**Kick-off: 3 m lighting busbar trunking, 63 A**

Electrical contractors who fit out warehouses and workshops want to move lights and small machines without rewiring. We need a straight length of busbar trunking, three phases and neutral, at 30,000 lengths a year.

**Electrical.** 400 V, 50 Hz, 63 A in 35 °C air. It must survive 3.5 kA for 0.1 s (5.25 kA peak). A 100 m run fed with 63 A, with its load spread evenly, may drop 10 V at most. The protective earth must conduct at least as well as one live conductor. IEC 61439-6 applies.

**Tap-off points.** Six per length, at 500 mm pitch, unbroken across joints, so each length adds 3000 mm. Our existing tap-off units are plugged in live:
- four silvered jaws at 14.5 mm pitch, needing openings of 18 x 6.6 mm and gripping conductors 4.2 mm thick;
- an insulating guide pin, 3.4 mm square, 20.5 mm along and 7.25 mm up from the centre, entering 12 to 15 mm;
- an earth contact 45 mm along the other way and 36 mm up from the centre.

With no unit in place, no finger or straight 1 mm wire pushed into an opening may touch a live part. Unused points need closures that stay attached, and stay open by themselves while both hands are busy.

**Installation.** Existing brackets, up to 3 m apart, take a section 92 mm high and 27.5 mm deep by edge lips 9 mm high. With a 1 kg unit at every point, sag stays under 5 mm. One length weighs 8.5 kg at most. One fitter joins lengths with one hand tool, with nothing to drop and no way to cross phases. A joined run with its points closed meets IP55. The feed unit and end closure will be designed to suit your joint.

**Cost and means.** Works cost: 70 euros a length. We make trunking and switchgear accessories. The tooling budget covers eight new plastics moulds.

---

### What the run has to survive

Three load cases set the sizes. The first is 63 A all day, which sets voltage drop and heat. The second is the fault: at 5.25 kA peak, two bars 14.5 mm apart push each other with 2e-7 x 5250² / 0.0145 = 380 N per metre. The third is a 3 m span between brackets, carrying the length and six 1 kg units, about 43 N/m.

The tap-off unit fixes the bar pitch and the contact thickness. The brackets fix the outside of the section. The rest is free.

### Aluminium bars with copper only where something grips

Copper of equal resistance would need 15.3 mm² a bar, or 1.6 kg a length, against 0.9 kg of aluminium. The mass limit would allow it, but the cost aim does not: copper costs several times as much per kilogram. So the bars are aluminium 6101-T6, 3.2 x 9 mm with rounded corners, 27.9 mm².

Warm, at about 70 °C, that is 1.35 mΩ/m. Over 100 m with spread load the drop is 1.73 x 63 x 0.135 / 2 = 7.4 V. The 10 V limit alone would allow about 20.5 mm²; the rest is kept for the joints' resistance and for two cross holes, where 20.9 mm² remains.

Bare aluminium makes a poor plug-in contact. Silvering whole bars would treat 2.9 m to use a few short places. Instead, eight folded riders, 24 mm long, are welded over each bar's edge. They are to be laminate: aluminium 1350 against the bar, silvered copper outside. The model has only silvered aluminium; the copper layer isn't in it yet. Two 0.5 mm thicknesses bring 3.2 mm up to the 4.2 mm that the jaws want.

### Holding the bars in a fault, and letting them grow

One comb at each outlet would leave 500 mm spans. In a fault the bending moment is 0.38 x 500² / 12 = 7900 N mm on a section modulus of 14.3 mm³, or about 550 MPa, and the bar would bend for good. A continuous extruded rail of flame-retardant polycarbonate carries the bars all along instead. Each bar stands between two ribs 3.3 mm high, which see about 12 MPa; warm polycarbonate yields at about 45 MPa. The rail's 1.5 mm floor insulates the bars from the rear sheet, and its fins part the phases.

Aluminium and plastic grow more than steel. Two 2 mm glass-fibre pins cross rail and bars on either side of the fourth outlet, and everything grows from there. The longer side of the bar is 1611 mm. With bars 65 K and casing 30 K warmer than at assembly, it moves 1611 x (65 x 23e-6 - 30 x 12e-6) = 1.8 mm against the steel. The outlets' shrouds give the riders 2.5 mm each way. The rail ends 5 mm short of the casing. If it got as warm as the bars, it would move 1641 x (65 x 65e-6 - 30 x 12e-6) = 6.3 mm and press on the rear gasket. So its temperature must be measured, and its ends cut back if need be.

### A casing that is also the earth conductor

An aluminium extrusion would cost more metal money than thin steel, and a separate earth bar would add a fifth conductor. Two roll-formed shells of 0.8 mm galvanised DX51D do both jobs. The rear one is a trough 80 mm wide, whose lips are hemmed over the front one's edges. Sheet of 1.0 mm would add about 1.2 kg and use up the mass limit.

Together the shells have 206 mm² of steel, and 161 mm² across an outlet window. At about an eighth of copper's conductivity, that equals 20 mm² of copper, against 15 mm² for a bar. Insides stay unpainted where parts must bond. Four steel pillars, riveted through both shells, tie them electrically and carry the joint screws past the live chamber.

### A joint with nothing to drop

Bolted links would need at least eight live bolts at every joint. A plug-in joint needs none. Four silvered CuCr1Zr contacts float in a moulded block. Each has two fingers toward each length, flared to a mouth of about 6 mm, and stainless clips press them on the riders. Engagement is 8.5 mm, so bars that shrink in the cold stay plugged in.

A steel channel riveted to one end and a steel cover form the sleeve, with four M5 screws on 160 x 68.2 mm. The outer two are drawn back 24 mm, until their tips are flush inside threaded spacers, and stay parked there. The inner two are slackened, the next length is pushed in, and all four are tightened. A tab in the sheet's end notch meets a rib on the block if a length is the wrong way round.

At 3.5 N m a screw pulls about 3.5 / (0.2 x 0.005) = 3500 N. The load runs through steel only: washer, cover, spacer, pillar, channel and nut. The highest bearing pressure is about 130 MPa, under the nut's head. No plastic lies in this path to creep and loosen the earth bond.

Two sponge gaskets close the joint. The front one is squeezed from 3 to 2.1 mm, set by the spacers. The rear one fills the 4 mm between cut ends with 6 mm of sponge, so a length error of 0.5 mm still leaves 25 to 42% squeeze.

### Six outlets, shuttered when empty

A lid alone would leave live metal open to a wire once it is lifted, so each outlet has a sliding shutter. Its webs block the four slots. They reach only 0.65 mm past a slot's edges, where a slanted wire could catch them and lever the shutter open. So walls under the top plate, and the base's own wall at the upper end, shut in the slots' sides. The plate's walls end 0.2 mm above the shutter, and a 1 mm wire meets only a web's flat face. The guide pin pushes a ramp of 53 degrees and shifts it half a bar pitch, 7.25 mm, which opens all four at once. A coil spring returns it. The pin ends in a blind pocket, so a wire there meets plastic.

The base, shutter and top plate stack in the window, and four legs on the plate snap behind the front sheet. The cover hinges at the upper edge on a coiled spring pin, tight in all four eyes, whose friction holds it open. A bending catch on the base shuts it against sponge.

### Processes at 30,000 a year

The shells are punched flat and rolled, which asks for one section end to end. Rail and bars are extruded, sawn and drilled. Riders, contacts and clips come off multi-slides; channel and cover come from progressive dies. Pillars and spacers are cold-formed. Plastic parts are moulded with draft and walls mostly of 1.3 to 2 mm. Using one end insulator at both ends and six identical outlets keeps the moulds to seven. Screws, washers, clinch nuts, rivets and hinge pins are bought.

### Order of assembly

1. Weld riders to bars, lay the bars in the rail and push in both cross pins.
2. Lay this core in the rear shell; add pillars and end insulators.
3. Rivet the earth studs to the front shell, fit it, close the hems and roll the pillars' necks over.
4. Build up each outlet: base with gasket, shutter, spring, top plate, second gasket, cover, pin.
5. Assemble the contact block with its cover. Rivet on the channel; add rear gasket, block, washers and screws.
6. Label and test.

### Check against the brief

- **Volume:** every made part has a series process.
- **Current and heat:** to be tested. Loss is estimated at 48 W a length.
- **Fault:** rail ribs and bars hold by calculation; to be tested. At a cross hole, 3.5 kA for 0.1 s warms a bar by (3500 / 20.9)² x 0.1 x 3.8e-5 / 2.4e-3 = 44 K, which it stands.
- **Voltage drop, 10 V:** 7.4 V in the bars; joints to be tested.
- **Earth:** met in the casing, 20 against 15 mm² copper equivalent; joint resistance to be tested.
- **IEC 61439-6:** to be tested.
- **Pitch:** met. The last outlet is 350 mm from its end, the next 146 mm from its own, with 4 mm between.
- **Tap-off fit:** slots, pin hole and earth studs lie at the given places; plugging in, missed with fixed jaws, otherwise to be tested. The bars' contacts lie 17.7 mm below the outlet's face and the pin enters 15 mm at most, so fixed jaws pushed straight in would strike the shutter before the pin has opened it. Before release the buyer must say whether the existing units put out their jaws only once the pin is home; if not, the shutter's drive and the contacts' depth must be reworked to suit the jaws, and the model does not yet have this.
- **Finger and wire:** a straight push ends on plastic by geometry; to be tested. The slots' walls keep a wire from levering against a web's edge. But the shutter has no lock, so a tool shaped like the guide pin, or a plain wire pushed down the pin's hole onto the ramp, can open it, and a wire pressed hard on a web may drag it aside by friction and let a second wire in. This hazard stays open: before release the shutter needs a lock that one wire can't free, and the model has none.
- **Closures:** attached, met; staying open, to be tested. An open cover forced further back loads its small hinge eyes, estimated good for 15 to 20 N. A hand can push harder, so the eyes must be made stronger, or a stop must take the load.
- **Brackets:** met clear of joints and outlets, 92 x 27.5 mm with 9 mm lips. At a joint, sleeve, nuts and screw tips stand up to 5 mm further back, so no bracket fits there.
- **Sag, 5 mm:** about 1.1 mm for plain casing (second moment about 200,000 mm⁴); with a joint in the span, to be tested.
- **Mass, 8.5 kg:** met, 7.3 kg.
- **Joining:** one driver and no loose parts, met. The push, estimated at 100 to 140 N, is to be tested.
- **Crossed phases:** met by the key tab.
- **IP55:** to be tested. The weak spot is the outlet cover, held only at hinge and catch, so its sides bow and squeeze the sponge less. If they leak, the cover must be stiffened or caught at its sides too.
- **Moulds:** met, seven of eight.
- **Cost, 70 euros:** not shown; materials, processes and assembly time are still to be costed. Aluminium bars, short riders and the casing as earth serve it.

design.py (build123d, millimetres) builds the pieces and their assembly, and ends with product, the parts list, where each made piece names the folder of its shop programs. Its other words: bodies: what moves as one, the first standing still; joins: how the copies of a body hold; joints: a tree, each at 0 in the pose drawn; after: joints that move first; holds_by: the pair that keeps a setting, or hand, or load; flexible: thin and springy; stops: copies that meet at the end of a range; springs: their two ends; order: each copy with the way it comes from, and how far; show: about six seconds of the product at work; stands: false if it is held, hung or bolted down; mounted: what a wall, door or bench holds; set: formed after fitting; part_of: the larger machine; limbs: a latch, tab or flap that bends as part of its piece; yearly: how many are made in a year; spec: the ratings, loads, sizes and flows of such a product; tools: tool points with their payload.

FILE: design.py
"""Straight busbar trunking length: 3 m, 63 A, L1 L2 L3 N, six shuttered outlets and one joint.

Pieces are drawn with x along the run, y across it and z out of the front sheet's face.
"""
from build123d import *


# Casing
LENGTH, HEIGHT, DEPTH = 3000, 92, 27.5  # the length is from joint to joint
BUTT = 2  # from a cut end to the joint's middle
CASING_L = LENGTH - 2 * BUTT
TROUGH, LIP, SHEET = 80, 9, 0.8
HEM = 4
BACK = LIP - DEPTH
NOTCH = [(20, 73), (50, 67), (57, 56), (63, 59), (69, 43)]  # steps of the end notch: depth, width
KEY_X, KEY_LENGTH, KEY_Y = 36.5, 13, 28.5
PILLAR_X, SCREW_Y, SCREW_HOLE, RIM_D = 78, 34.1, 5.5, 9.4
PILLAR_D, NECK_D, RIM = 8.4, 6.8, 0.6  # body, riveted necks and their rolled rims
PILLAR_H = -BACK - 2 * SHEET
WINDOW = (54, 56.6, 2)
RIVET_D, RIVET_HOLE = 3, 3.1
STUD_AT = (-45, 36)  # set in from the lip to clear the rear shell
LABEL, LABEL_T, LABEL_X = (115, 70, 2), 0.2, 541
WALL, THIN, RIB, ROOT_R, PLAY = 2, 1.5, 1.3, 0.5, 0.2  # of mouldings

# Rail, bars and riders
PITCH = 14.5
BAR_T, BAR_H, BAR_R, BAR_END = 3.2, 9, 1, 35  # 27.9 mm2
RAIL_END, FIN_TOP = 5, -3
GRIP_T, GRIP_H = 1, 3.3  # ribs that guide a bar
ANCHOR_D, ANCHOR_L, ANCHOR_X, ANCHOR_Z = 2, 77, 17.2, -11.2  # cross pins through rail and bars
BAR_HOLE, RAIL_HOLE = 2.2, 3
RIDER_LENGTH, RIDER_T, RIDER_LEG, FLOAT = 24, 0.5, 4.3, 2.5
BAR_FOOT = BACK + SHEET + THIN
BAR_TOP = BAR_FOOT + BAR_H
RIDER_W = BAR_T + 2 * RIDER_T
RAIL_W = 4 * PITCH + THIN
INSULATOR_X, INSULATOR_LENGTH, INSULATOR_W = 50, 36, 77

# Outlets
FIRST_OUTLET, OUTLET_PITCH, OUTLETS = 146, 500, 6
COVER_L, COVER_H, COVER_R, COVER_TOP, GROOVE = 68, 81, 6, 13.5, (59, 75, 4)
SEAL_T, SEAL_SET, SEAL_W = 2, 1.2, 3.5  # soft sponge that follows the bow of cover and base: free, squeezed, wide
FLOOR = SEAL_SET + WALL
PLATE_Z, SHUTTER_L, SLOT_L, SLOT_W = 9.5, 45.6, 18, 6.6
STROKE = PITCH / 2
TRAVEL = STROKE + 0.3
SHUTTER_H = 4 * PITCH - SLOT_W
SHUTTER_TOP = FLOOR + PLAY / 2 + THIN
ROOM_L, ROOM_H = SHUTTER_L + 2 * PLAY, SHUTTER_H + TRAVEL
PIN_X, PIN_Y, PIN_W, PIN_END = 20.5, PITCH / 2, 3.4, -4.5  # blind way of the tap-off unit's guide pin
RAMP_FOOT, RAMP_TOP, RAMP_LAND, POCKET_FLOOR = -0.8, PLATE_Z - PLAY, 1, -1.5
RAMP_Y = PIN_Y - PIN_W / 2 + STROKE
SPRING_X, SPRING_D, SPRING_WIRE, SPRING_FITTED, SPRING_FREE = -17, 5, 0.45, 18, 22
SPRING_Z = FLOOR + SPRING_D / 2 + PLAY / 2
HINGE_W, EYE_W, LUG_X, LUG_W, LUG_Z = 28, 5, 8.5, 4, 12.2
HINGE_Y, HINGE_Z, EYE_R, POST_T, ARM_T = 43.2, 13, 2.4, 2.6, 3.4
HINGE_BORE, HINGE_PIN = 2, (1.5, 2.04, HINGE_W)  # the spring pin is tight in all four eyes
KNUCKLE_X = HINGE_W / 2 - 1.5 * EYE_W - PLAY
SWING = 235  # the open cover lies back on the casing's lip
CATCH_Y, CATCH_W, CATCH_T = -COVER_H / 2 - 0.3, 12, 1
HOOK, CATCH_TRAVEL, CATCH_TURN = 0.2, 1.2, 6.5  # back-hook, room up to the guard, degrees to let go
LEG_X, LEG_W, LEG_TAPER, BARB = WINDOW[0] / 2 - 0.3, 9, 3, 0.9

# Joint
JOINT_LENGTH, JOINT_W, JOINT_T = 200, 86, 1.2
PAD_X, PAD, PAD_DEPTH = 93.5, (3, 12, 1.4), 2.5
GASKET_T, GASKET_SET = 3, 2.1  # front gasket free and squeezed
FLANGE, GASKET_WINDOW = (178, JOINT_W, 3), (132, NOTCH[0][1], 3)
BUTT_T, BUTT_PROUD = 6, 0.5  # rear gasket: free thickness and width, and how far it stands into the front one
CHANNEL_T, CHANNEL_LEG, TONGUE_W, TONGUE_L = 1, 12.5, 10, 5
DIMPLE_D, DIMPLE_X, DIMPLE_Y = 6, 15, 33
CONTACT_LENGTH, CONTACT_T, CONTACT_LEG, WEB, WAIST, RELIEF = 91, 1.2, 10.2, 24, 60, 0.6
MOUTH = 6  # between the flared finger tips
KEEPER_L, KEEPER_W, POST_D, PIP_HOLE, PIP_HEAD = 90, 3.9, 3.2, 2, (3.2, 0.8)
CLASP_X, CLASP_W, CLASP_T, CLASP_FREE = 40.5, 10, 0.5, 4
SCREW_D, SCREW_PITCH, SCREW_LENGTH, THREAD_L, SHANK_D, NUT_HOLE = 5, 0.8, 30, 6, 3.8, 6.4
WASHER = (5.3, 11, 1.2)  # bore, outside, thickness
SPACER_FOOT, SPACER_D, SPIGOT_HOLE = 11.5, 10, 7
SCREW_X = PILLAR_X + BUTT
FINGER_H = CONTACT_LEG - 2 * RELIEF
POST_SPAN = WEB + POST_D + 2 * PLAY
JOINT_Z = GASKET_SET + WALL
HEAD_Z = JOINT_Z + JOINT_T + WASHER[2]
PARK = SCREW_LENGTH - HEAD_Z + RIM  # drawn back so far, a screw's tip lies inside its spacer
CHANNEL_Z = BACK - RIM - CHANNEL_T
RIVET_GRIP = SHEET + CHANNEL_T
SPACER = [(SPACER_FOOT, GASKET_SET - RIM - 0.1), (SPACER_D, WALL + 0.1), (SPIGOT_HOLE + 0.1, JOINT_T - 0.1)]  # steps: across, long
SPACER_H = sum(length for _, length in SPACER)

BAR_YS = [(i - 1.5) * PITCH for i in range(4)]
FIN_YS = [(i - 2) * PITCH for i in range(5)]
OUTLET_XS = [FIRST_OUTLET + i * OUTLET_PITCH for i in range(OUTLETS)]
STUDS = [(x + STUD_AT[0], STUD_AT[1]) for x in OUTLET_XS]
JOINT_HOLES = [(x, y) for x in (SCREW_X, -SCREW_X) for y in (SCREW_Y, -SCREW_Y)]
CASING_HOLES = [((x - BUTT) % LENGTH, y) for x, y in JOINT_HOLES]
DIMPLES = [(DIMPLE_X, DIMPLE_Y), (DIMPLE_X, -DIMPLE_Y)]
CHANNEL_RIVETS = [(x - BUTT, y) for x, y in DIMPLES]
# Bars and rail grow from one fixed point: their two cross pins straddle the shrouds of the fourth outlet.
ANCHOR_XS = [OUTLET_XS[3] - ANCHOR_X, OUTLET_XS[3] + ANCHOR_X]
END_RIDER = BAR_END + RIDER_LENGTH / 2
RIDER_XS = [END_RIDER, *OUTLET_XS, CASING_L - END_RIDER]

# Bent sections, from the middle outward: thickness, z of the web's underside,
# folds as (flat before it, angle, inside radius), last leg.
REAR_SHELL = (SHEET, BACK, [(TROUGH / 2 - 2 * SHEET, 90, SHEET), (-BACK - 5 * SHEET, -90, SHEET),
                            ((HEIGHT - TROUGH) / 2 - 3 * SHEET, 90, SHEET), (LIP - 1.5 * SHEET, 180, SHEET / 2)], HEM)
FRONT_SHELL = (SHEET, -SHEET, [(HEIGHT / 2 - 3 * SHEET, 90, SHEET)], LIP - 2.5 * SHEET)
RIDER = (RIDER_T, BAR_TOP, [(BAR_T / 2 - BAR_R, -90, BAR_R)], RIDER_LEG)
JOINT_COVER = (JOINT_T, JOINT_Z, [(JOINT_W / 2 - 2 * JOINT_T, 90, JOINT_T)], LIP - JOINT_Z - 2 * JOINT_T)
CHANNEL = (CHANNEL_T, CHANNEL_Z, [(TROUGH / 2 + RIM - CHANNEL_T, 90, CHANNEL_T)], CHANNEL_LEG)
TONGUE = (CHANNEL_T, 0, [(JOINT_LENGTH / 2 + RELIEF, 20, CHANNEL_T)], TONGUE_L - CHANNEL_T)
CONTACT = (CONTACT_T, GASKET_SET - CONTACT_T, [(RIDER_W / 2 - CONTACT_T, -90, CONTACT_T), (CONTACT_LEG, 15, CONTACT_T)], 1.4)
FINGER = (CONTACT_T, 0, [(CONTACT_LENGTH / 2, 15, CONTACT_T)], 3.7)
CLASP = (CLASP_T, GASKET_SET - CLASP_T, [(2, -96.5, 2), (8.8, 35, 2)], 1.5)


def bent_section(t, z, folds, leg):
    """Section of a strip that is folded alike on both sides of y = 0."""
    with BuildSketch(Plane.YZ) as section:
        with BuildLine():
            tips = []
            for rise in (0, t):
                at, way = Vector(0, z + rise), Vector(1, 0)
                for flat, angle, radius in folds:
                    Line(at, at + way * flat)
                    arc = JernArc(at + way * flat, way, radius + (t - rise if angle > 0 else rise), angle)
                    at, way = arc @ 1, arc % 1
                tips.append(Line(at, at + way * leg) @ 1)
            Line(*tips)
            mirror(about=Plane.YZ)
        make_face()
    return section.sketch


def flared_strip(section, width):
    """Strip along x whose ends turn up as lead-ins."""
    with BuildPart() as strip:
        extrude(bent_section(*section), width / 2, both=True)
    return strip.part.rotate(Axis.Z, 90)


def stepped_bush(steps, bore, z=0):
    """`steps` are (across, long), from z up."""
    with BuildPart() as bush:
        for d, length in steps:
            with BuildSketch(Plane.XY.offset(z)):
                Circle(d / 2)
            extrude(amount=length)
            z += length
        Hole(bore / 2)
    return bush.part


def roots(builder, z):
    """Inside corners where walls and ribs meet a moulding's plate."""
    return builder.edges().filter_by_position(Axis.Z, z - 0.01, z + 0.01).filter_by(Edge.is_interior)


def make_rear_shell(section=REAR_SHELL):
    """Its lips are seamed over the front shell's once the core is in."""
    with BuildPart() as shell:
        extrude(bent_section(*section), CASING_L, dir=(1, 0, 0))
        with Locations(*CASING_HOLES):
            Hole(NECK_D / 2)
        with Locations(*CHANNEL_RIVETS):
            Hole(RIVET_HOLE / 2)
    return shell.part


def end_notch():
    """Opening for the joint block, with the key tab that sets the phase order."""
    with BuildSketch() as notch:
        start = 0
        for depth, width in NOTCH:
            with Locations(((start + depth) / 2, 0)):
                Rectangle(depth - start, width)
            start = depth
        with Locations((KEY_X, KEY_Y)):
            Rectangle(KEY_LENGTH, LIP, align=(Align.CENTER, Align.MIN), mode=Mode.SUBTRACT)
    return notch.sketch


def make_front_shell():
    with BuildPart() as shell:
        extrude(bent_section(*FRONT_SHELL), CASING_L, dir=(1, 0, 0))
        with BuildSketch():
            add(end_notch())
            mirror(about=Plane.YZ.offset(CASING_L / 2))
            with Locations(*[(x, 0) for x in OUTLET_XS]):
                RectangleRounded(*WINDOW)
            with Locations(*CASING_HOLES):
                Circle(NECK_D / 2)
            with Locations(*STUDS):
                Circle(RIVET_HOLE / 2)
        extrude(amount=SHEET, both=True, mode=Mode.SUBTRACT)
    return shell.part


def rail_section():
    """Floor, five fins, and for each bar two ribs between which it slides as it warms."""
    foot = (Align.CENTER, Align.MIN)
    with BuildSketch() as section:
        with Locations((0, BAR_FOOT - THIN)):
            Rectangle(RAIL_W, THIN, align=foot)
        with Locations(*[(y, BAR_FOOT) for y in FIN_YS]):
            Rectangle(THIN, FIN_TOP - BAR_FOOT, align=foot)
        fillet(section.vertices(), 0.7)
        with Locations(*[(y, BAR_FOOT) for y in BAR_YS]), GridLocations(BAR_T + 2 * PLAY + GRIP_T, 0, 2, 1):
            Rectangle(GRIP_T, GRIP_H, align=foot)
        fillet(section.vertices().filter_by_position(Axis.Y, BAR_FOOT + GRIP_H / 2, BAR_TOP), 0.4)
    return section.sketch


def make_rail():
    with BuildPart() as rail:
        with BuildSketch(Plane.YZ.offset(RAIL_END)):
            add(rail_section())
        extrude(amount=CASING_L - 2 * RAIL_END)
        with Locations(Plane.XZ), Locations(*[(x, ANCHOR_Z) for x in ANCHOR_XS]):
            Hole(RAIL_HOLE / 2)
    return rail.part


def make_bar():
    with BuildPart() as bar:
        with BuildSketch(Plane.YZ.offset(BAR_END)), Locations((0, BAR_FOOT + BAR_H / 2)):
            RectangleRounded(BAR_T, BAR_H, BAR_R)
        extrude(amount=CASING_L - 2 * BAR_END)
        with Locations(Plane.XZ), Locations(*[(x, ANCHOR_Z) for x in ANCHOR_XS]):
            Hole(BAR_HOLE / 2)
    return bar.part


def make_rider():
    with BuildPart() as rider:
        extrude(bent_section(*RIDER), RIDER_LENGTH / 2, both=True)
    return rider.part


def sunk_panels():
    """Shallow recesses between the ribs on an end insulator's face."""
    with BuildPart() as panels:
        with BuildSketch(Plane.XY.offset(-SHEET)), Locations((INSULATOR_X + 7.5, 0)), GridLocations(6.5, PITCH, 2, 3):
            RectangleRounded(5, 9, 0.5)
        extrude(amount=-0.4)
    return panels.part


def make_end_insulator():
    """Comb that spaces the bar tips, shut in between rail and front sheet, with a fork round each pillar."""
    comb_foot = BAR_FOOT + PLAY
    with BuildPart() as insulator:
        with BuildSketch(Plane.XY.offset(-SHEET)), Locations((INSULATOR_X + INSULATOR_LENGTH / 2, 0)):
            RectangleRounded(INSULATOR_LENGTH, INSULATOR_W, 0.5)
        extrude(amount=-WALL, taper=1)
        with BuildSketch(Plane.XY.offset(-SHEET - WALL)), Locations((INSULATOR_X + THIN, 0)):
            Rectangle(1.8, INSULATOR_W - 1)
        extrude(amount=comb_foot + SHEET + WALL, taper=1)
        with BuildSketch(Plane.YZ):
            with Locations(*[(y, comb_foot) for y in BAR_YS]):
                Trapezoid(7.2, BAR_H + RIDER_T, 84, align=(Align.CENTER, Align.MIN))
            with Locations(*[(y, comb_foot) for y in FIN_YS]):
                Trapezoid(2.4, -SHEET - WALL - comb_foot, 89, align=(Align.CENTER, Align.MIN))
        extrude(amount=PILLAR_X, mode=Mode.SUBTRACT)
        with BuildSketch(Plane.XY.offset(-SHEET)), Locations(*[(INSULATOR_X + 6.5, y) for y in BAR_YS]):
            SlotOverall(12, 2.2)
        extrude(amount=THIN, taper=10)
        add(sunk_panels(), mode=Mode.SUBTRACT)
        with BuildSketch(Plane.XY.offset(-SHEET)), Locations((PILLAR_X, 0)), GridLocations(0, 2 * SCREW_Y + PILLAR_D, 1, 2):
            SlotCenterToCenter(PILLAR_D, PILLAR_D + PLAY, rotation=90)
        extrude(amount=-WALL, mode=Mode.SUBTRACT)
    return insulator.part


def make_pillar():
    """Tube riveted over both shells: it bonds them, bears a screw's force and keeps the screw out of the bar chamber."""
    end = [(NECK_D, SHEET), (RIM_D, RIM)]
    with BuildPart() as pillar:
        add(stepped_bush([*end[::-1], (PILLAR_D, PILLAR_H), *end], SCREW_HOLE))
        rims = pillar.edges().filter_by(GeomType.CIRCLE).group_by(SortBy.RADIUS)[-1].sort_by(Axis.Z)
        chamfer([rims[0], rims[-1]], RIM / 2)
    return pillar.part


def phase_pockets(length, roof, passes):
    """Four open shrouds that hang between the rail's fins; slots in their ends take what is `passes` thick."""
    width, mouth = PITCH - THIN - 2 * PLAY, BAR_FOOT + GRIP_H + 2 * PLAY
    with BuildPart() as pockets:
        with BuildSketch(Plane.XY.offset(roof)), Locations(*[(0, y) for y in BAR_YS]):
            RectangleRounded(length + 2 * THIN, width, 2.4)
        extrude(amount=mouth - roof, taper=0.5)
        with BuildSketch(Plane.XY.offset(mouth)), Locations(*[(0, y) for y in BAR_YS]):
            RectangleRounded(length + PLAY, width - 2 * THIN + PLAY, 1)
        extrude(amount=roof - mouth, taper=0.5, mode=Mode.SUBTRACT)
        with BuildSketch(Plane.YZ), Locations(*[(y, mouth) for y in BAR_YS]):
            Trapezoid(passes + 0.6, BAR_TOP + (passes - BAR_T) / 2 + PLAY - mouth, 88.5, align=(Align.CENTER, Align.MIN))
        extrude(amount=length, both=True, mode=Mode.SUBTRACT)
    return pockets.part


def pin_pocket(wall=0):
    """Blind room for the shutter's ramp, with a well for the guide pin: nothing pushed in there reaches a bar."""
    sweep = 2 * TRAVEL + RAMP_LAND
    with BuildPart() as pocket:
        for y, length, floor in ((RAMP_Y - sweep / 2, sweep, POCKET_FLOOR), (PIN_Y, PIN_W, PIN_END)):
            with BuildSketch(Plane.XY.offset(FLOOR)), Locations((PIN_X, y)):
                Rectangle(PIN_W + 2 * (PLAY + wall), length + 2 * (PLAY + wall))
            extrude(amount=floor - wall - FLOOR, taper=0.5)
    return pocket.part


def make_outlet_base():
    """Flange, shutter room, phase shrouds, the guide pin's blind pocket, two hinge posts and the cover's catch."""
    post = HINGE_Y - EYE_R
    with BuildPart() as base:
        # When the open cover is pressed, its posts lean on the casing's hem.
        with BuildSketch(Plane.YZ.offset(HINGE_W / 2)), Locations((post, FLOOR)):
            Rectangle(POST_T, COVER_TOP - ARM_T - PLAY - FLOOR, align=Align.MIN)
        extrude(amount=-2 * EYE_W)
        with BuildSketch(Plane.YZ.offset(HINGE_W / 2)):
            with Locations((post, FLOOR)):
                Rectangle(POST_T, HINGE_Z - FLOOR, align=Align.MIN)
            with Locations((HINGE_Y, HINGE_Z)):
                Circle(EYE_R)
                Circle(HINGE_BORE / 2, mode=Mode.SUBTRACT)
        extrude(amount=-EYE_W)
        mirror(about=Plane.YZ)
        with BuildSketch(Plane.YZ), Locations((CATCH_Y, COVER_TOP)):
            Polygon((-CATCH_T, FLOOR - COVER_TOP), (0, FLOOR - COVER_TOP), (0, 0), (BARB, -HOOK), (BARB, 0.4),
                    (-0.2, 2.4), (-CATCH_T, 2.4), align=None)
        extrude(amount=CATCH_W / 2, both=True)
        with BuildSketch(Plane.XY.offset(FLOOR)):
            RectangleRounded(COVER_L, COVER_H, COVER_R)
            RectangleRounded(HINGE_W + 2, 2 * (post + POST_T), 1)
        extrude(amount=-WALL)
        with BuildSketch(Plane.XY.offset(FLOOR)), Locations((0, -TRAVEL / 2)):
            RectangleRounded(ROOM_L + 2 * THIN, ROOM_H + 2 * THIN, 2)
        extrude(amount=PLATE_Z - FLOOR, taper=0.5)
        with BuildSketch(Plane.XY.offset(PLATE_Z)), Locations((0, -TRAVEL / 2)):
            RectangleRounded(ROOM_L + 0.1, ROOM_H + 0.1, 0.5)
        extrude(amount=FLOOR - PLATE_Z, taper=0.5, mode=Mode.SUBTRACT)
        with BuildSketch(Plane.XY.offset(FLOOR)), Locations((SPRING_X, -(SPRING_FITTED + THIN) / 2)):
            Rectangle(SPRING_D, THIN)
        extrude(amount=SPRING_D, taper=0.5)
        add(phase_pockets(RIDER_LENGTH + 2 * FLOAT, SEAL_SET, BAR_T))
        add(pin_pocket(RIB))
        # Two ribs register the base in its window along the run
        with BuildSketch(Plane.XY.offset(SEAL_SET)), GridLocations(WINDOW[0] - THIN - PLAY, 0, 2, 1):
            RectangleRounded(THIN, 2 * PITCH, 0.5)
        extrude(amount=-3, taper=1)
        fillet(roots(base, SEAL_SET), ROOT_R)
        # A kerb on each face locates its gasket
        with BuildSketch(Plane.XY.offset(FLOOR - WALL / 2)):
            RectangleRounded(COVER_L - 2 * (SEAL_W + PLAY), COVER_H - 2 * (SEAL_W + PLAY), COVER_R - SEAL_W)
            offset(amount=-1, mode=Mode.SUBTRACT)
        extrude(amount=WALL / 2 + SEAL_SET - PLAY, both=True)
        add(pin_pocket(), mode=Mode.SUBTRACT)
        with BuildSketch(Plane.XY.offset(FLOOR)):
            with Locations(*[(0, y) for y in BAR_YS]):
                RectangleRounded(SLOT_L, SLOT_W, 0.5)
            with GridLocations(2 * LEG_X - 0.6, 3 * PITCH, 2, 2):
                Rectangle(3.6, LEG_W - 0.3)
        extrude(amount=-WALL, mode=Mode.SUBTRACT)
    return base.part


def pin_way():
    """Room that the guide pin takes in the shutter: down the ramp, then past its foot."""
    width = SHUTTER_L - 2 * PIN_X
    with BuildPart() as way:
        for z, back, flare in ((RAMP_FOOT, 0, 0), (RAMP_TOP, TRAVEL, 1.2)):
            with BuildSketch(Plane.XY.offset(z)), Locations((PIN_X, RAMP_Y - back)):
                Rectangle(width + flare, back + PIN_W + flare, align=(Align.CENTER, Align.MIN))
        loft(ruled=True)
    return way.part


def make_shutter():
    """Drawn shut. The tap-off unit's guide pin drives it open by a ramp of 53 degrees, which the top plate hides."""
    face = Plane.XY.offset(SHUTTER_TOP)
    with BuildPart() as shutter:
        with BuildSketch(face):
            RectangleRounded(SHUTTER_L, SHUTTER_H, 1)
            with GridLocations(0, PITCH, 1, 3):
                RectangleRounded(SLOT_L + 2 * PLAY, SLOT_W, 0.5, mode=Mode.SUBTRACT)
            with Locations((SPRING_X, -WALL / 2)):
                Rectangle(SPRING_D + 3 * PLAY, SPRING_FITTED + WALL, mode=Mode.SUBTRACT)
        extrude(amount=-THIN)
        with BuildSketch(face) as ramp, Locations((PIN_X, RAMP_Y)):
            Rectangle(PIN_W - 2 * PLAY, TRAVEL + RAMP_LAND, align=(Align.CENTER, Align.MAX))
        extrude(amount=RAMP_TOP - SHUTTER_TOP, taper=1)
        extrude(ramp.sketch, POCKET_FLOOR + PLAY - SHUTTER_TOP, taper=1)
        add(pin_way(), mode=Mode.SUBTRACT)
        # Spring seat and tang
        with BuildSketch(face), Locations((SPRING_X, (SPRING_FITTED + THIN) / 2)):
            Rectangle(SPRING_D, THIN)
        extrude(amount=SPRING_D - THIN, taper=0.5)
        with Locations((SPRING_X, SPRING_FITTED / 2 + 0.5, SPRING_Z)):
            Box(WALL, 8, 2.8, align=(Align.CENTER, Align.MAX, Align.CENTER))
    return shutter.part


def make_shutter_spring():
    with BuildPart() as spring:
        with BuildSketch():
            Circle(SPRING_D / 2)
            Circle(SPRING_D / 2 - SPRING_WIRE, mode=Mode.SUBTRACT)
        extrude(amount=SPRING_FITTED)
    return spring.part


def make_top_plate():
    """Its four legs pass through the base and snap behind the front sheet."""
    edge, tip = WINDOW[0] / 2, -SHEET - 3
    with BuildPart() as plate:
        with BuildSketch(Plane.XZ):
            Polygon((LEG_X, PLATE_Z), (LEG_X - THIN, PLATE_Z), (LEG_X - 1.1, tip), (LEG_X, tip), (edge + BARB, -SHEET - 0.5),
                    (edge + BARB, -SHEET), (edge - 0.1, -SHEET), align=None)
        extrude(amount=ROOM_H / 2, both=True)
        mirror(about=Plane.YZ)
        with BuildSketch(Plane.XY.offset(PLATE_Z)), GridLocations(0, 3 * PITCH, 1, 2):
            Rectangle(COVER_L, LEG_W)
        add(extrude(amount=tip - PLATE_Z, taper=LEG_TAPER, mode=Mode.PRIVATE) & plate.part, mode=Mode.REPLACE)
        with BuildSketch(Plane.XY.offset(PLATE_Z)):
            with Locations((0, -TRAVEL / 2)):
                RectangleRounded(2 * LEG_X, ROOM_H + 2 * THIN, 0.8)
            with Locations(*[(0, y) for y in BAR_YS]):
                RectangleRounded(SLOT_L, SLOT_W, 0.5, mode=Mode.SUBTRACT)
            with Locations((PIN_X, PIN_Y)):
                Rectangle(PIN_W + PLAY, PIN_W + PLAY, mode=Mode.SUBTRACT)
        extrude(amount=THIN)
        # Ribs that hold the shutter down
        with BuildSketch(Plane.XY.offset(PLATE_Z)), Locations((0, -RIB / 2)), GridLocations(SLOT_L + 2 * THIN, 0, 2, 1):
            Rectangle(RIB, SHUTTER_H - 2 * PLAY + RIB)
        extrude(amount=SHUTTER_TOP + PLAY - PLATE_Z, taper=1)
        fillet(roots(plate, PLATE_Z).filter_by_position(Axis.X, -PIN_X, PIN_X), ROOT_R)
        # Walls beside the slots part the phases and keep a wire on a web's flat face; the base walls in the uppermost side
        beside = (SLOT_W + RIB) / 2 + PLAY
        with BuildSketch(Plane.XY.offset(PLATE_Z)), Locations(*[(0, y + side * beside) for y in BAR_YS for side in (-1, 1)][:-1]):
            Rectangle(SLOT_L + 2 * THIN, RIB)
        extrude(amount=SHUTTER_TOP + PLAY - PLATE_Z, taper=1)
    return plate.part


def make_outlet_gasket():
    with BuildPart() as gasket:
        with BuildSketch():
            RectangleRounded(COVER_L, COVER_H, COVER_R)
            offset(amount=-SEAL_W, mode=Mode.SUBTRACT)
        extrude(amount=SEAL_T)
    return gasket.part


def make_outlet_cover():
    rim, edge, guard = FLOOR + SEAL_SET - PLAY / 2, COVER_H / 2, CATCH_Y - CATCH_T - CATCH_TRAVEL
    with BuildPart() as cover:
        with BuildSketch(Plane.XY.offset(LUG_Z)) as outline:
            RectangleRounded(COVER_L, COVER_H, COVER_R)
        extrude(amount=COVER_TOP - LUG_Z)
        fillet(cover.edges().group_by(Axis.Z)[-1], 1)
        extrude(outline.sketch, rim - LUG_Z, taper=1)
        with BuildSketch(Plane.XY.offset(rim)):
            RectangleRounded(COVER_L, COVER_H, COVER_R)
            offset(amount=-THIN - PLAY)
        extrude(amount=COVER_TOP - WALL - rim, taper=1, mode=Mode.SUBTRACT)
        fillet(roots(cover, COVER_TOP - WALL), ROOT_R)
        # Groove round the panel, and a dimple in each corner
        with BuildSketch(Plane.XY.offset(COVER_TOP)):
            RectangleRounded(*GROOVE)
            offset(amount=-1, mode=Mode.SUBTRACT)
            with GridLocations(GROOVE[0] - 7.5, GROOVE[1] - 7.5, 2, 2):
                Circle(1.2)
        extrude(amount=-0.5, mode=Mode.SUBTRACT)
        # Two knuckles, between the base's eyes
        with BuildSketch(Plane.YZ.offset(KNUCKLE_X), Plane.YZ.offset(-KNUCKLE_X)):
            Polygon((edge - 1, COVER_TOP), (edge - 1, COVER_TOP - ARM_T), (edge, COVER_TOP - ARM_T), (HINGE_Y, HINGE_Z - EYE_R),
                    (HINGE_Y, COVER_TOP), align=None)
            with Locations((HINGE_Y, HINGE_Z)):
                Circle(EYE_R)
                Circle(HINGE_BORE / 2, mode=Mode.SUBTRACT)
        extrude(amount=EYE_W / 2, both=True)
        # Lifting lugs, with a guard between them that stops the catch
        with BuildSketch(Plane.XY.offset(LUG_Z)):
            with Locations((0, guard - WALL)):
                RectangleRounded(2 * LUG_X + LUG_W, WALL - guard - edge + 1, 0.8, align=(Align.CENTER, Align.MIN))
            with Locations((0, guard)):
                Rectangle(2 * LUG_X - LUG_W, LIP, align=(Align.CENTER, Align.MIN), mode=Mode.SUBTRACT)
        extrude(amount=WALL / 2, both=True)
        # The nose slopes back like the catch's hook, so the gasket's push draws the catch in.
        with BuildSketch(Plane.YZ), Locations((CATCH_Y + 0.1, LUG_Z)):
            Rectangle(THIN, COVER_TOP - LUG_Z, align=Align.MIN)
        extrude(amount=CATCH_W / 2, both=True)
        with BuildSketch(Plane.YZ), Locations((CATCH_Y, COVER_TOP)):
            Polygon((0, 0), (1.5 * BARB, -1.5 * HOOK), (2 * BARB, 0), align=None)
        extrude(amount=CATCH_W / 2 + 0.5, both=True, mode=Mode.SUBTRACT)
    return cover.part


def make_joint_channel():
    """Back of the sleeve, riveted to its own length on two dimples. The screws clamp it to the pillars as an earth link."""
    with BuildPart() as channel:
        extrude(bent_section(*CHANNEL), JOINT_LENGTH / 2, both=True)
        # Tongues on web and legs lead the next length in
        with Locations(Location((0, SCREW_Y, BACK - RIM), (180, 0, 0)),
                       Location((0, TROUGH / 2 + RIM, BACK - RIM + CHANNEL_T + CHANNEL_LEG - TONGUE_W / 2), (-90, 0, 0))):
            add(flared_strip(TONGUE, TONGUE_W))
        mirror(about=Plane.XZ)
        for z, mode in ((CHANNEL_Z + CHANNEL_T, Mode.ADD), (CHANNEL_Z, Mode.SUBTRACT)):
            with BuildSketch(Plane.XY.offset(z)), Locations(*DIMPLES):
                Circle(DIMPLE_D / 2 + RIM)
            extrude(amount=RIM, taper=45, mode=mode)
        with Locations(*DIMPLES):
            Hole(RIVET_HOLE / 2)
        with Locations(*JOINT_HOLES):
            Hole(NUT_HOLE / 2)
    return channel.part


def make_joint_cover():
    """Clamped on the four spacers, as the second earth link; an embossed pad stiffens each end."""
    with BuildPart() as cover:
        extrude(bent_section(*JOINT_COVER), JOINT_LENGTH / 2, both=True)
        for z, mode in ((JOINT_Z, Mode.ADD), (JOINT_Z + JOINT_T, Mode.SUBTRACT)):
            with BuildSketch(Plane.XY.offset(z)), GridLocations(2 * PAD_X, 0, 2, 1):
                RectangleRounded(PAD[0] + 2 * PAD_DEPTH, PAD[1] + 2 * PAD_DEPTH, PAD[2] + PAD_DEPTH)
            extrude(amount=-PAD_DEPTH, taper=45, mode=mode)
        with Locations(*JOINT_HOLES):
            Hole(SPIGOT_HOLE / 2)
    return cover.part


def make_joint_block(head=PIP_HEAD):
    """The pockets' ends stop the next length's end insulator where its pillars line up with the screws."""
    with BuildPart() as block:
        with BuildSketch(Plane.XY.offset(GASKET_SET)):
            RectangleRounded(*FLANGE)
            with Locations(*JOINT_HOLES):
                Circle(SPACER_D / 2 + PLAY, mode=Mode.SUBTRACT)
        extrude(amount=WALL)
        add(phase_pockets(2 * (BUTT + INSULATOR_X - THIN) - PLAY, GASKET_SET, MOUTH))
        with BuildSketch(Plane.XY.offset(GASKET_SET)), Locations((0, -KEY_Y - 3)), GridLocations(2 * (BUTT + KEY_X), 0, 2, 1):
            Rectangle(KEY_LENGTH, THIN)
        extrude(amount=-10, taper=0.5)
        fillet(roots(block, GASKET_SET), ROOT_R)
        # Ribs that keep the springs at the fingers' tips
        with BuildSketch(Plane.XY.offset(GASKET_SET)), GridLocations(2 * (CLASP_X - PLAY) - CLASP_W - THIN, PITCH, 2, 4):
            Rectangle(THIN, 6)
        extrude(amount=-WALL, taper=1)
        for i, (d, length) in enumerate([(POST_D, WALL), (PIP_HOLE - PLAY, WALL), head]):
            with BuildSketch(Plane.XY.offset(GASKET_SET - i * WALL)), GridLocations(POST_SPAN, PITCH, 2, 4):
                Circle(d / 2)
            extrude(amount=-length)
    return block.part


def make_contact_keeper():
    """Heat-staked on two posts: keeps the floating contact in its pocket, and its fingers open while no bar is in them."""
    with BuildPart() as keeper:
        with BuildSketch(Plane.XY.offset(GASKET_SET - WALL)):
            RectangleRounded(KEEPER_L, KEEPER_W, 0.5)
            with GridLocations(POST_SPAN, 0, 2, 1):
                Circle(PIP_HOLE / 2, mode=Mode.SUBTRACT)
        extrude(amount=-WALL)
    return keeper.part


def make_joint_contact():
    """A short channel whose sides run on as two fingers for each length, flared at their tips and lower edges."""
    top = GASKET_SET - 2 * CONTACT_T - RELIEF
    with BuildPart() as contact:
        extrude(bent_section(*CONTACT), CONTACT_LENGTH / 2, both=True)
        with BuildSketch(Plane.XY.offset(top)):
            Rectangle(CONTACT_LENGTH, PITCH)
            Rectangle(WEB, PITCH, mode=Mode.SUBTRACT)
        extrude(amount=FINGER_H, mode=Mode.SUBTRACT)
        # The waist keeps its distance from the bare casing where the rails end.
        with BuildSketch(Plane.XY.offset(top - FINGER_H)):
            Rectangle(WAIST, PITCH)
        extrude(amount=-FINGER_H, mode=Mode.SUBTRACT)
        with Locations(*[Location((0, side * RIDER_W / 2, top - FINGER_H / 2), (-side * 90, 0, 0)) for side in (1, -1)]):
            add(flared_strip(FINGER, FINGER_H))
    return contact.part


def make_contact_spring():
    """Each leg is drawn 0.3 into its finger, and is bent CLASP_FREE degrees further still: about 21 N."""
    with BuildPart() as spring:
        extrude(bent_section(*CLASP), CLASP_W / 2, both=True)
    return spring.part


def make_front_gasket():
    with BuildPart() as gasket:
        with BuildSketch():
            RectangleRounded(*FLANGE)
            RectangleRounded(*GASKET_WINDOW, mode=Mode.SUBTRACT)
            with Locations(*JOINT_HOLES):
                Circle(SPACER_FOOT / 2, mode=Mode.SUBTRACT)
        extrude(amount=GASKET_T)
    return gasket.part


def butt_section():
    """A U that follows the trough, with two ears that cross the doubled sheet and meet the front gasket."""
    foot = (Align.CENTER, Align.MIN)
    with BuildSketch() as section:
        with Locations((0, BACK - RIM)):
            Rectangle(TROUGH + 2 * RIM, RIM - BACK, align=foot)
        with Locations((0, BUTT_PROUD - BUTT_T)):
            Rectangle(HEIGHT, BUTT_T, align=foot)
        with Locations((0, BACK - RIM + BUTT_T)):
            Rectangle(TROUGH + 2 * (RIM - BUTT_T), DEPTH, align=foot, mode=Mode.SUBTRACT)
        fillet(section.vertices().group_by(Axis.Y)[0], CHANNEL_T)
    return section.sketch


def make_rear_gasket():
    """Squeezed between the cut ends of two casings: it closes the ring of the seal, and takes up their length tolerance."""
    with BuildPart() as gasket:
        extrude(butt_section(), BUTT_T / 2, both=True)
    return gasket.part


def make_label():
    with BuildPart() as label:
        with BuildSketch():
            RectangleRounded(*LABEL)
        extrude(amount=LABEL_T)
    return label.part


def make_screw():
    """Captive pan-head M5: its thin shank slides through the spacer's thread."""
    with BuildPart() as screw:
        Cylinder(4.75, 3.7, align=(Align.CENTER, Align.CENTER, Align.MIN))
        fillet(screw.edges().sort_by(Axis.Z)[-1], 2)
        Cylinder(SHANK_D / 2, SCREW_LENGTH - THREAD_L, align=(Align.CENTER, Align.CENTER, Align.MAX))
        with Locations((0, 0, THREAD_L / 2 - SCREW_LENGTH)):
            Cylinder(SCREW_D / 2, THREAD_L)
        chamfer(screw.edges().sort_by(Axis.Z)[0], 0.6)
        with BuildSketch(screw.faces().sort_by(Axis.Z)[-1]):
            Rectangle(4.8, 1)
            Rectangle(1, 4.8)
        extrude(amount=-2, mode=Mode.SUBTRACT)
    return screw.part


def make_ring(bore, outside, length):
    return stepped_bush([(outside, length)], bore)


def make_spacer():
    """Sets the front gasket's squeeze. Its knurled spigot grips the cover, its foot the block, and its thread keeps the screw."""
    return stepped_bush(SPACER, SCREW_D)


def make_clinch_nut():
    shank = 0.9
    return stepped_bush([(NUT_HOLE, shank), (8.7, 2)], SCREW_D, -shank)


def make_rail_anchor():
    """Insulating cross pin, shut in between the trough's sides."""
    with BuildPart() as pin:
        Cylinder(ANCHOR_D / 2, ANCHOR_L)
    return pin.part


def make_rivet(grip):
    """Round-head rivet, as set: its shank has swollen to fill the hole."""
    with BuildPart() as rivet:
        with BuildSketch(Plane.XZ):
            with BuildLine():
                RadiusArc((0, 1.8), (2.6, 0), 2.8)
                Polyline((2.6, 0), (RIVET_HOLE / 2, 0), (RIVET_HOLE / 2, -grip / 2), (0, -grip / 2), (0, 1.8))
            make_face()
        revolve()
        mirror(about=Plane.XY.offset(-grip / 2))
    return rivet.part


def at(x, y, z=0):
    """Place on the length, which hangs on edge with its outlets toward -y."""
    return Location((x, -z, y + HEIGHT / 2), (90, 0, 0))


if __name__ == "__main__":
    bar, rider, insulator, anchor = make_bar(), make_rider(), make_end_insulator(), make_rail_anchor()
    base, shutter, spring, plate = make_outlet_base(), make_shutter(), make_shutter_spring(), make_top_plate()
    seal, cover, contact, clasp = make_outlet_gasket(), make_outlet_cover(), make_joint_contact(), make_contact_spring()
    keeper, pillar, spacer, pin = make_contact_keeper(), make_pillar(), make_spacer(), make_ring(*HINGE_PIN)
    screw, washer, nut, stud, rivet = make_screw(), make_ring(*WASHER), make_clinch_nut(), make_rivet(SHEET), make_rivet(RIVET_GRIP)
    joint = at(-BUTT, 0)
    assembly = Compound(children=[
        at(0, 0) * make_rear_shell(),  # Rear shell-1
        at(0, 0) * make_front_shell(),  # Front shell-1
        at(0, 0) * make_rail(),  # Rail-1
        *[at(x, 0, ANCHOR_Z) * Rot(90, 0, 0) * anchor for x in ANCHOR_XS],  # Rail anchor
        *[at(0, y) * bar for y in BAR_YS],  # Bar
        *[at(x, y) * rider for y in BAR_YS for x in RIDER_XS],  # Rider
        at(0, 0) * insulator,  # End insulator-1
        at(CASING_L, 0) * Rot(0, 0, 180) * insulator,  # End insulator-2
        *[at(x, y, BACK - RIM) * pillar for x, y in CASING_HOLES],  # Pillar
        *[at(x, y) * stud for x, y in STUDS],  # Earth stud
        *[at(x, 0, z) * seal for z in ((SEAL_SET - SEAL_T) / 2, FLOOR) for x in OUTLET_XS],  # Outlet gasket
        *[at(x, 0) * base for x in OUTLET_XS],  # Outlet base
        *[at(x, 0) * shutter for x in OUTLET_XS],  # Shutter
        *[at(x + SPRING_X, -SPRING_FITTED / 2, SPRING_Z) * Rot(-90, 0, 0) * spring for x in OUTLET_XS],  # Shutter spring
        *[at(x, 0) * plate for x in OUTLET_XS],  # Top plate
        *[at(x, 0) * cover for x in OUTLET_XS],  # Outlet cover
        *[at(x - HINGE_W / 2, HINGE_Y, HINGE_Z) * Rot(0, 90, 0) * pin for x in OUTLET_XS],  # Hinge pin
        joint * make_joint_channel(),  # Joint channel-1
        *[at(x, y, BACK + SHEET) * rivet for x, y in CHANNEL_RIVETS],  # Channel rivet
        joint * Location(Plane.YZ) * make_rear_gasket(),  # Rear gasket-1
        joint * Pos(0, 0, (GASKET_SET - GASKET_T) / 2) * make_front_gasket(),  # Front gasket-1
        joint * make_joint_block(),  # Joint block-1
        joint * make_joint_cover(),  # Joint cover-1
        *[joint * Pos(0, y) * contact for y in BAR_YS],  # Joint contact
        *[joint * Pos(0, y) * keeper for y in BAR_YS],  # Contact keeper
        *[joint * Pos(x, y) * clasp for y in BAR_YS for x in (CLASP_X, -CLASP_X)],  # Contact spring
        *[joint * Pos(x, y, HEAD_Z) * screw for x, y in JOINT_HOLES],  # Joint screw
        *[joint * Pos(x, y, JOINT_Z + JOINT_T) * washer for x, y in JOINT_HOLES],  # Conical washer
        *[joint * Pos(x, y, RIM) * spacer for x, y in JOINT_HOLES],  # Spacer
        *[joint * Pos(x, y, CHANNEL_Z) * Rot(180, 0, 0) * nut for x, y in JOINT_HOLES],  # Clinch nut
        at(LABEL_X, 0) * make_label(),  # Label-1
    ])


def point(x, y, z):
    return list(at(x, y, z).position)


def copies(name, count, first=1):
    return [f"{name}-{first + i}" for i in range(count)]


def put(names, way=(0, -1, 0), travel=40):
    return {"put": names, "from": way, "travel": travel}


def thread(male, start, end):
    return [{"male": male, "d": SCREW_D, "pitch": SCREW_PITCH, "from": [0, 0, start], "to": [0, 0, end]}]


STEEL, PAINT, WHITE = "galvanised steel DX51D", "#ecebe6 paint", "#ecebe6 plastic"
BEHIND = (0, 1, 0)
EACH = list(enumerate(OUTLET_XS, 1))
OUTER = list(enumerate(JOINT_HOLES, 1))[2:]
RIDERS = len(RIDER_XS)
PARK_TURN = round(360 * PARK / SCREW_PITCH)

product = {
    "name": "Straight busbar trunking length, 3 m, 63 A, six outlets",
    "yearly": 30000,
    "pieces": {
        "Rear shell": {"folder": "rear_shell", "material": STEEL, "finish": PAINT, "set": True},
        "Front shell": {"folder": "front_shell", "material": STEEL, "finish": PAINT},
        "Rail": {"folder": "rail", "material": "PC V0", "finish": "black plastic"},
        "Rail anchor": {"folder": "rail_anchor", "material": "pultruded GRP", "finish": "light grey plastic"},
        "Bar": {"folder": "bar", "material": "aluminium 6101-T6", "finish": "aluminium"},
        "Rider": {"folder": "rider", "material": "aluminium 1350", "finish": "silver"},
        "End insulator": {"folder": "end_insulator", "material": "PBT-GF30 V0", "finish": "black plastic"},
        # All gaskets are closed-cell EPDM sponge, drawn at their free thickness into what squeezes them
        "Outlet gasket": {"folder": "outlet_gasket", "material": "foam", "finish": "light grey rubber"},
        "Outlet base": {"folder": "outlet_base", "material": "PC V0", "finish": WHITE},
        "Shutter": {"folder": "shutter", "material": "PBT-GF30 V0", "finish": "black plastic"},
        "Shutter spring": {"folder": "shutter_spring", "material": "stainless steel 304", "finish": "stainless steel"},
        "Top plate": {"folder": "top_plate", "material": "PC V0", "finish": WHITE},
        "Outlet cover": {"folder": "outlet_cover", "material": "PC-ABS V0", "finish": WHITE},
        "Joint channel": {"folder": "joint_channel", "material": STEEL, "finish": PAINT},
        "Joint cover": {"folder": "joint_cover", "material": STEEL, "finish": PAINT},
        # Black zinc
        "Pillar": {"folder": "pillar", "material": "cold-heading steel C10C", "finish": "blackened steel", "set": True},
        "Spacer": {"folder": "spacer", "material": "cold-heading steel C10C", "finish": "zinc steel",
                   "threads": thread(False, 0, SPACER_H)},
        "Joint block": {"folder": "joint_block", "material": "PBT-GF30 V0", "finish": "light grey plastic", "set": True},
        "Contact keeper": {"folder": "contact_keeper", "material": "PBT-GF30 V0", "finish": "light grey plastic"},
        "Joint contact": {"folder": "joint_contact", "material": "copper CuCr1Zr", "finish": "silver"},
        "Contact spring": {"folder": "contact_spring", "material": "stainless spring steel 301", "finish": "stainless steel",
                           "flexible": True},
        "Front gasket": {"folder": "front_gasket", "material": "foam", "finish": "light grey rubber"},
        "Rear gasket": {"folder": "rear_gasket", "material": "foam", "finish": "light grey rubber"},
        "Label": {"folder": "label", "material": "polyester film", "finish": "#e4e7f2 plastic"},
        "Earth stud": {"bought": f"RIVET {RIVET_D}x{SHEET}", "finish": "zinc steel"},
        "Channel rivet": {"bought": f"RIVET {RIVET_D}x{RIVET_GRIP}", "finish": "zinc steel"},
        "Joint screw": {"bought": f"captive pan-head screw DIN 7964 M{SCREW_D} x {SCREW_LENGTH}, 8.8", "material": "bolt steel 23MnB4",
                        "finish": "zinc flake", "grams": 4.7, "threads": thread(True, THREAD_L - SCREW_LENGTH, -SCREW_LENGTH)},
        "Clinch nut": {"bought": f"CLINCH M{SCREW_D}"},
        # 1.55 high when free; it keeps the earth joint's pressure as the paint beds in. Drawn pressed flat
        "Conical washer": {"bought": "conical spring washer DIN 6796 M5", "material": "spring steel", "finish": "zinc flake", "grams": 0.7},
        "Hinge pin": {"bought": f"light coiled spring pin ISO 8751 {HINGE_BORE} x {HINGE_W}", "material": "stainless spring steel 301",
                      "finish": "stainless steel", "grams": 0.3},
    },
    "bodies": {"casing": ["Rear shell-1"],
               **{f"cover {n}": [f"Outlet cover-{n}"] for n, x in EACH},
               **{f"shutter {n}": [f"Shutter-{n}"] for n, x in EACH},
               **{f"screw {n}": [f"Joint screw-{n}"] for n, place in OUTER}},
    "joins": [
        ["Rear shell-1", "Front shell-1", "crimp"],  # the sealant between their flanges is left undrawn
        # Earth bonds: necks and shanks fill the bare punched holes, shoulders and inner heads bear on the unpainted insides.
        *[[name, shell, "stake"] for name in copies("Pillar", 4) for shell in ("Rear shell-1", "Front shell-1")],
        *[[name, "Front shell-1", "stake"] for name in copies("Earth stud", OUTLETS)],
        *[[name, "Joint channel-1", "stake"] for name in copies("Channel rivet", 2)],
        *[[f"Rider-{i + 1}", f"Bar-{i // RIDERS + 1}", "weld"] for i in range(4 * RIDERS)],  # resistance welds
        *[[f"Top plate-{n}", "Front shell-1", "snap"] for n, x in EACH],
        *[[f"Hinge pin-{n}", f"Outlet base-{n}", "press"] for n, x in EACH],
        # Gaskets and label are self-adhesive.
        *[[f"Outlet gasket-{n + i}", f"Outlet base-{n}", "glue"] for n, x in EACH for i in (0, OUTLETS)],
        *[["Joint block-1", name, "stake"] for name in copies("Contact keeper", 4)],
        *[[f"Contact spring-{i + 1}", f"Joint contact-{i // 2 + 1}", "clamp"] for i in range(8)],
        *[[name, "Joint cover-1", "press"] for name in copies("Spacer", 4)],
        *[[name, "Joint channel-1", "press"] for name in copies("Clinch nut", 4)],
        ["Front gasket-1", "Joint block-1", "glue"],
        ["Rear gasket-1", "Rear shell-1", "glue"],
        ["Label-1", "Front shell-1", "glue"],
    ],
    "limbs": [{"name": f"catch {n}", "of": f"Outlet base-{n}", "at": point(x, CATCH_Y - CATCH_T / 2, FLOOR + PLAY), "axis": [1, 0, 0],
               "box": [[-CATCH_W, CATCH_Y - 2, FLOOR + PLAY], [CATCH_W, CATCH_Y + 2, COVER_TOP + 3]], "range": [0, CATCH_TURN]} for n, x in EACH],
    "joints": [
        # The catch holds a cover shut, the friction of its spring pin holds it at any open angle.
        *[{"name": f"cover {n}", "type": "hinge", "on": "casing", "moves": f"cover {n}", "at": point(x, HINGE_Y, HINGE_Z),
           "axis": [-1, 0, 0], "range": [0, SWING], "after": {f"catch {n}": CATCH_TURN},
           "holds_by": [f"Outlet cover-{n}", f"catch {n}"]} for n, x in EACH],
        # The guide pin of a tap-off unit, which is sold separately, opens a shutter
        *[{"name": f"shutter {n}", "type": "slide", "on": "casing", "moves": f"shutter {n}", "at": point(x, 0, SHUTTER_TOP),
           "axis": [0, 0, -1], "range": [0, TRAVEL]} for n, x in EACH],
        # The outer screws leave their nuts and park in their spacers to let the next length in; they turn all the way
        *[{"name": f"screw {n}", "type": "screw", "on": "casing", "moves": f"screw {n}", "at": point(x - BUTT, y, HEAD_Z),
           "axis": [0, -1, 0], "pitch": SCREW_PITCH, "range": [0, PARK_TURN]} for n, (x, y) in OUTER],
    ],
    "stops": [
        *[{"joint": f"cover {n}", "at": 0, "between": [f"Outlet cover-{n}", f"Outlet gasket-{n + OUTLETS}"]} for n, x in EACH],
        *[{"joint": f"cover {n}", "at": SWING, "between": [f"Outlet cover-{n}", "Rear shell-1"]} for n, x in EACH],
        *[{"joint": f"shutter {n}", "at": end, "between": [f"Shutter-{n}", f"Outlet base-{n}"]} for n, x in EACH for end in (0, TRAVEL)],
    ],
    "springs": [{"copy": f"Shutter spring-{n}", "from": ["casing", point(x + SPRING_X, -SPRING_FITTED / 2, SPRING_Z)],
                 "to": [f"shutter {n}", point(x + SPRING_X, SPRING_FITTED / 2, SPRING_Z)]} for n, x in EACH],
    "order": [
        {"put": ["Rear shell-1"]},
        {"group": "bars", "steps": [{"put": copies("Bar", 4)}, put(copies("Rider", 4 * RIDERS))]},
        {"group": "core", "steps": [{"put": ["Rail-1"]}, put(["@bars"]), put(copies("Rail anchor", 2), (0, 0, 1), ANCHOR_L)]},
        put(["@core"]),
        put(copies("Pillar", 4)),
        put(copies("End insulator", 2)),
        {"group": "front", "steps": [{"put": ["Front shell-1"]}, put(copies("Earth stud", OUTLETS))]},
        put(["@front"]),
        {"group": "bases", "steps": [{"put": copies("Outlet base", OUTLETS)}, put(copies("Outlet gasket", OUTLETS), BEHIND)]},
        put(["@bases"]),
        put(copies("Shutter", OUTLETS)),
        put(copies("Shutter spring", OUTLETS)),  # each is squeezed and slipped over its tang
        put(copies("Top plate", OUTLETS)),
        put(copies("Outlet gasket", OUTLETS, OUTLETS + 1)),
        put(copies("Outlet cover", OUTLETS)),
        put(copies("Hinge pin", OUTLETS), (1, 0, 0)),
        {"group": "plug", "steps": [
            {"put": copies("Contact keeper", 4)}, put(copies("Joint contact", 4)), put(copies("Contact spring", 8)),
            put(["Joint block-1"]), put(copies("Spacer", 4), BEHIND), put(["Joint cover-1"]), put(["Front gasket-1"], BEHIND)]},
        {"group": "sleeve", "steps": [{"put": ["Joint channel-1"]}, put(copies("Clinch nut", 4), BEHIND)]},
        put(["@sleeve"], BEHIND),
        put(copies("Channel rivet", 2)),
        put(["Rear gasket-1"], (-1, 0, 0), JOINT_LENGTH),
        put(["@plug"]),
        put(copies("Conical washer", 4)),
        put(copies("Joint screw", 4)),
        put(["Label-1"]),
    ],
    "show": [
        {"move": {f"catch {n}": CATCH_TURN for n, x in EACH}, "seconds": 0.4},
        {"move": {f"cover {n}": SWING for n, x in EACH} | {f"screw {n}": PARK_TURN for n, place in OUTER}, "seconds": 1.6},
        {"move": {f"shutter {n}": STROKE for n, x in EACH}, "seconds": 1},
        {"move": {f"shutter {n}": 0 for n, x in EACH}, "seconds": 1},
        {"move": {f"cover {n}": 0 for n, x in EACH} | {f"screw {n}": 0 for n, place in OUTER}, "seconds": 1.6},
        {"move": {f"catch {n}": 0 for n, x in EACH}, "seconds": 0.4},
    ],
    "stands": False,
    "mounted": ["Rear shell-1"],  # hangers, sold separately, grip the seamed lips
    "part_of": "busbar trunking run",
    "spec": {
        # IP55 holds for a joined run with its covers shut; the seamed lips and the screws lie outside the joint's seal.
        "volts": 400, "amps": 63, "hz": 50, "ka": 3.5, "bil_kv": 6, "watts_lost": 48, "cooling": "AN", "ip": 55,
        "grams": 7300, "size": [LENGTH - BUTT + JOINT_LENGTH / 2 + TONGUE_L, None, HEIGHT],
        "mates": [["Joint block-1", "maker's plug-in joint"], ["End insulator-2", "maker's open end"],
                  ["Top plate-1", "maker's tap-off outlet"], ["Front shell-1", "maker's hanger 92 x 27.5"]],
        "swap": {"pull": [0, -1, 0], "grip": "Joint cover-1", "release": "four captive screws", "live": False, "tools": True},
    },
}
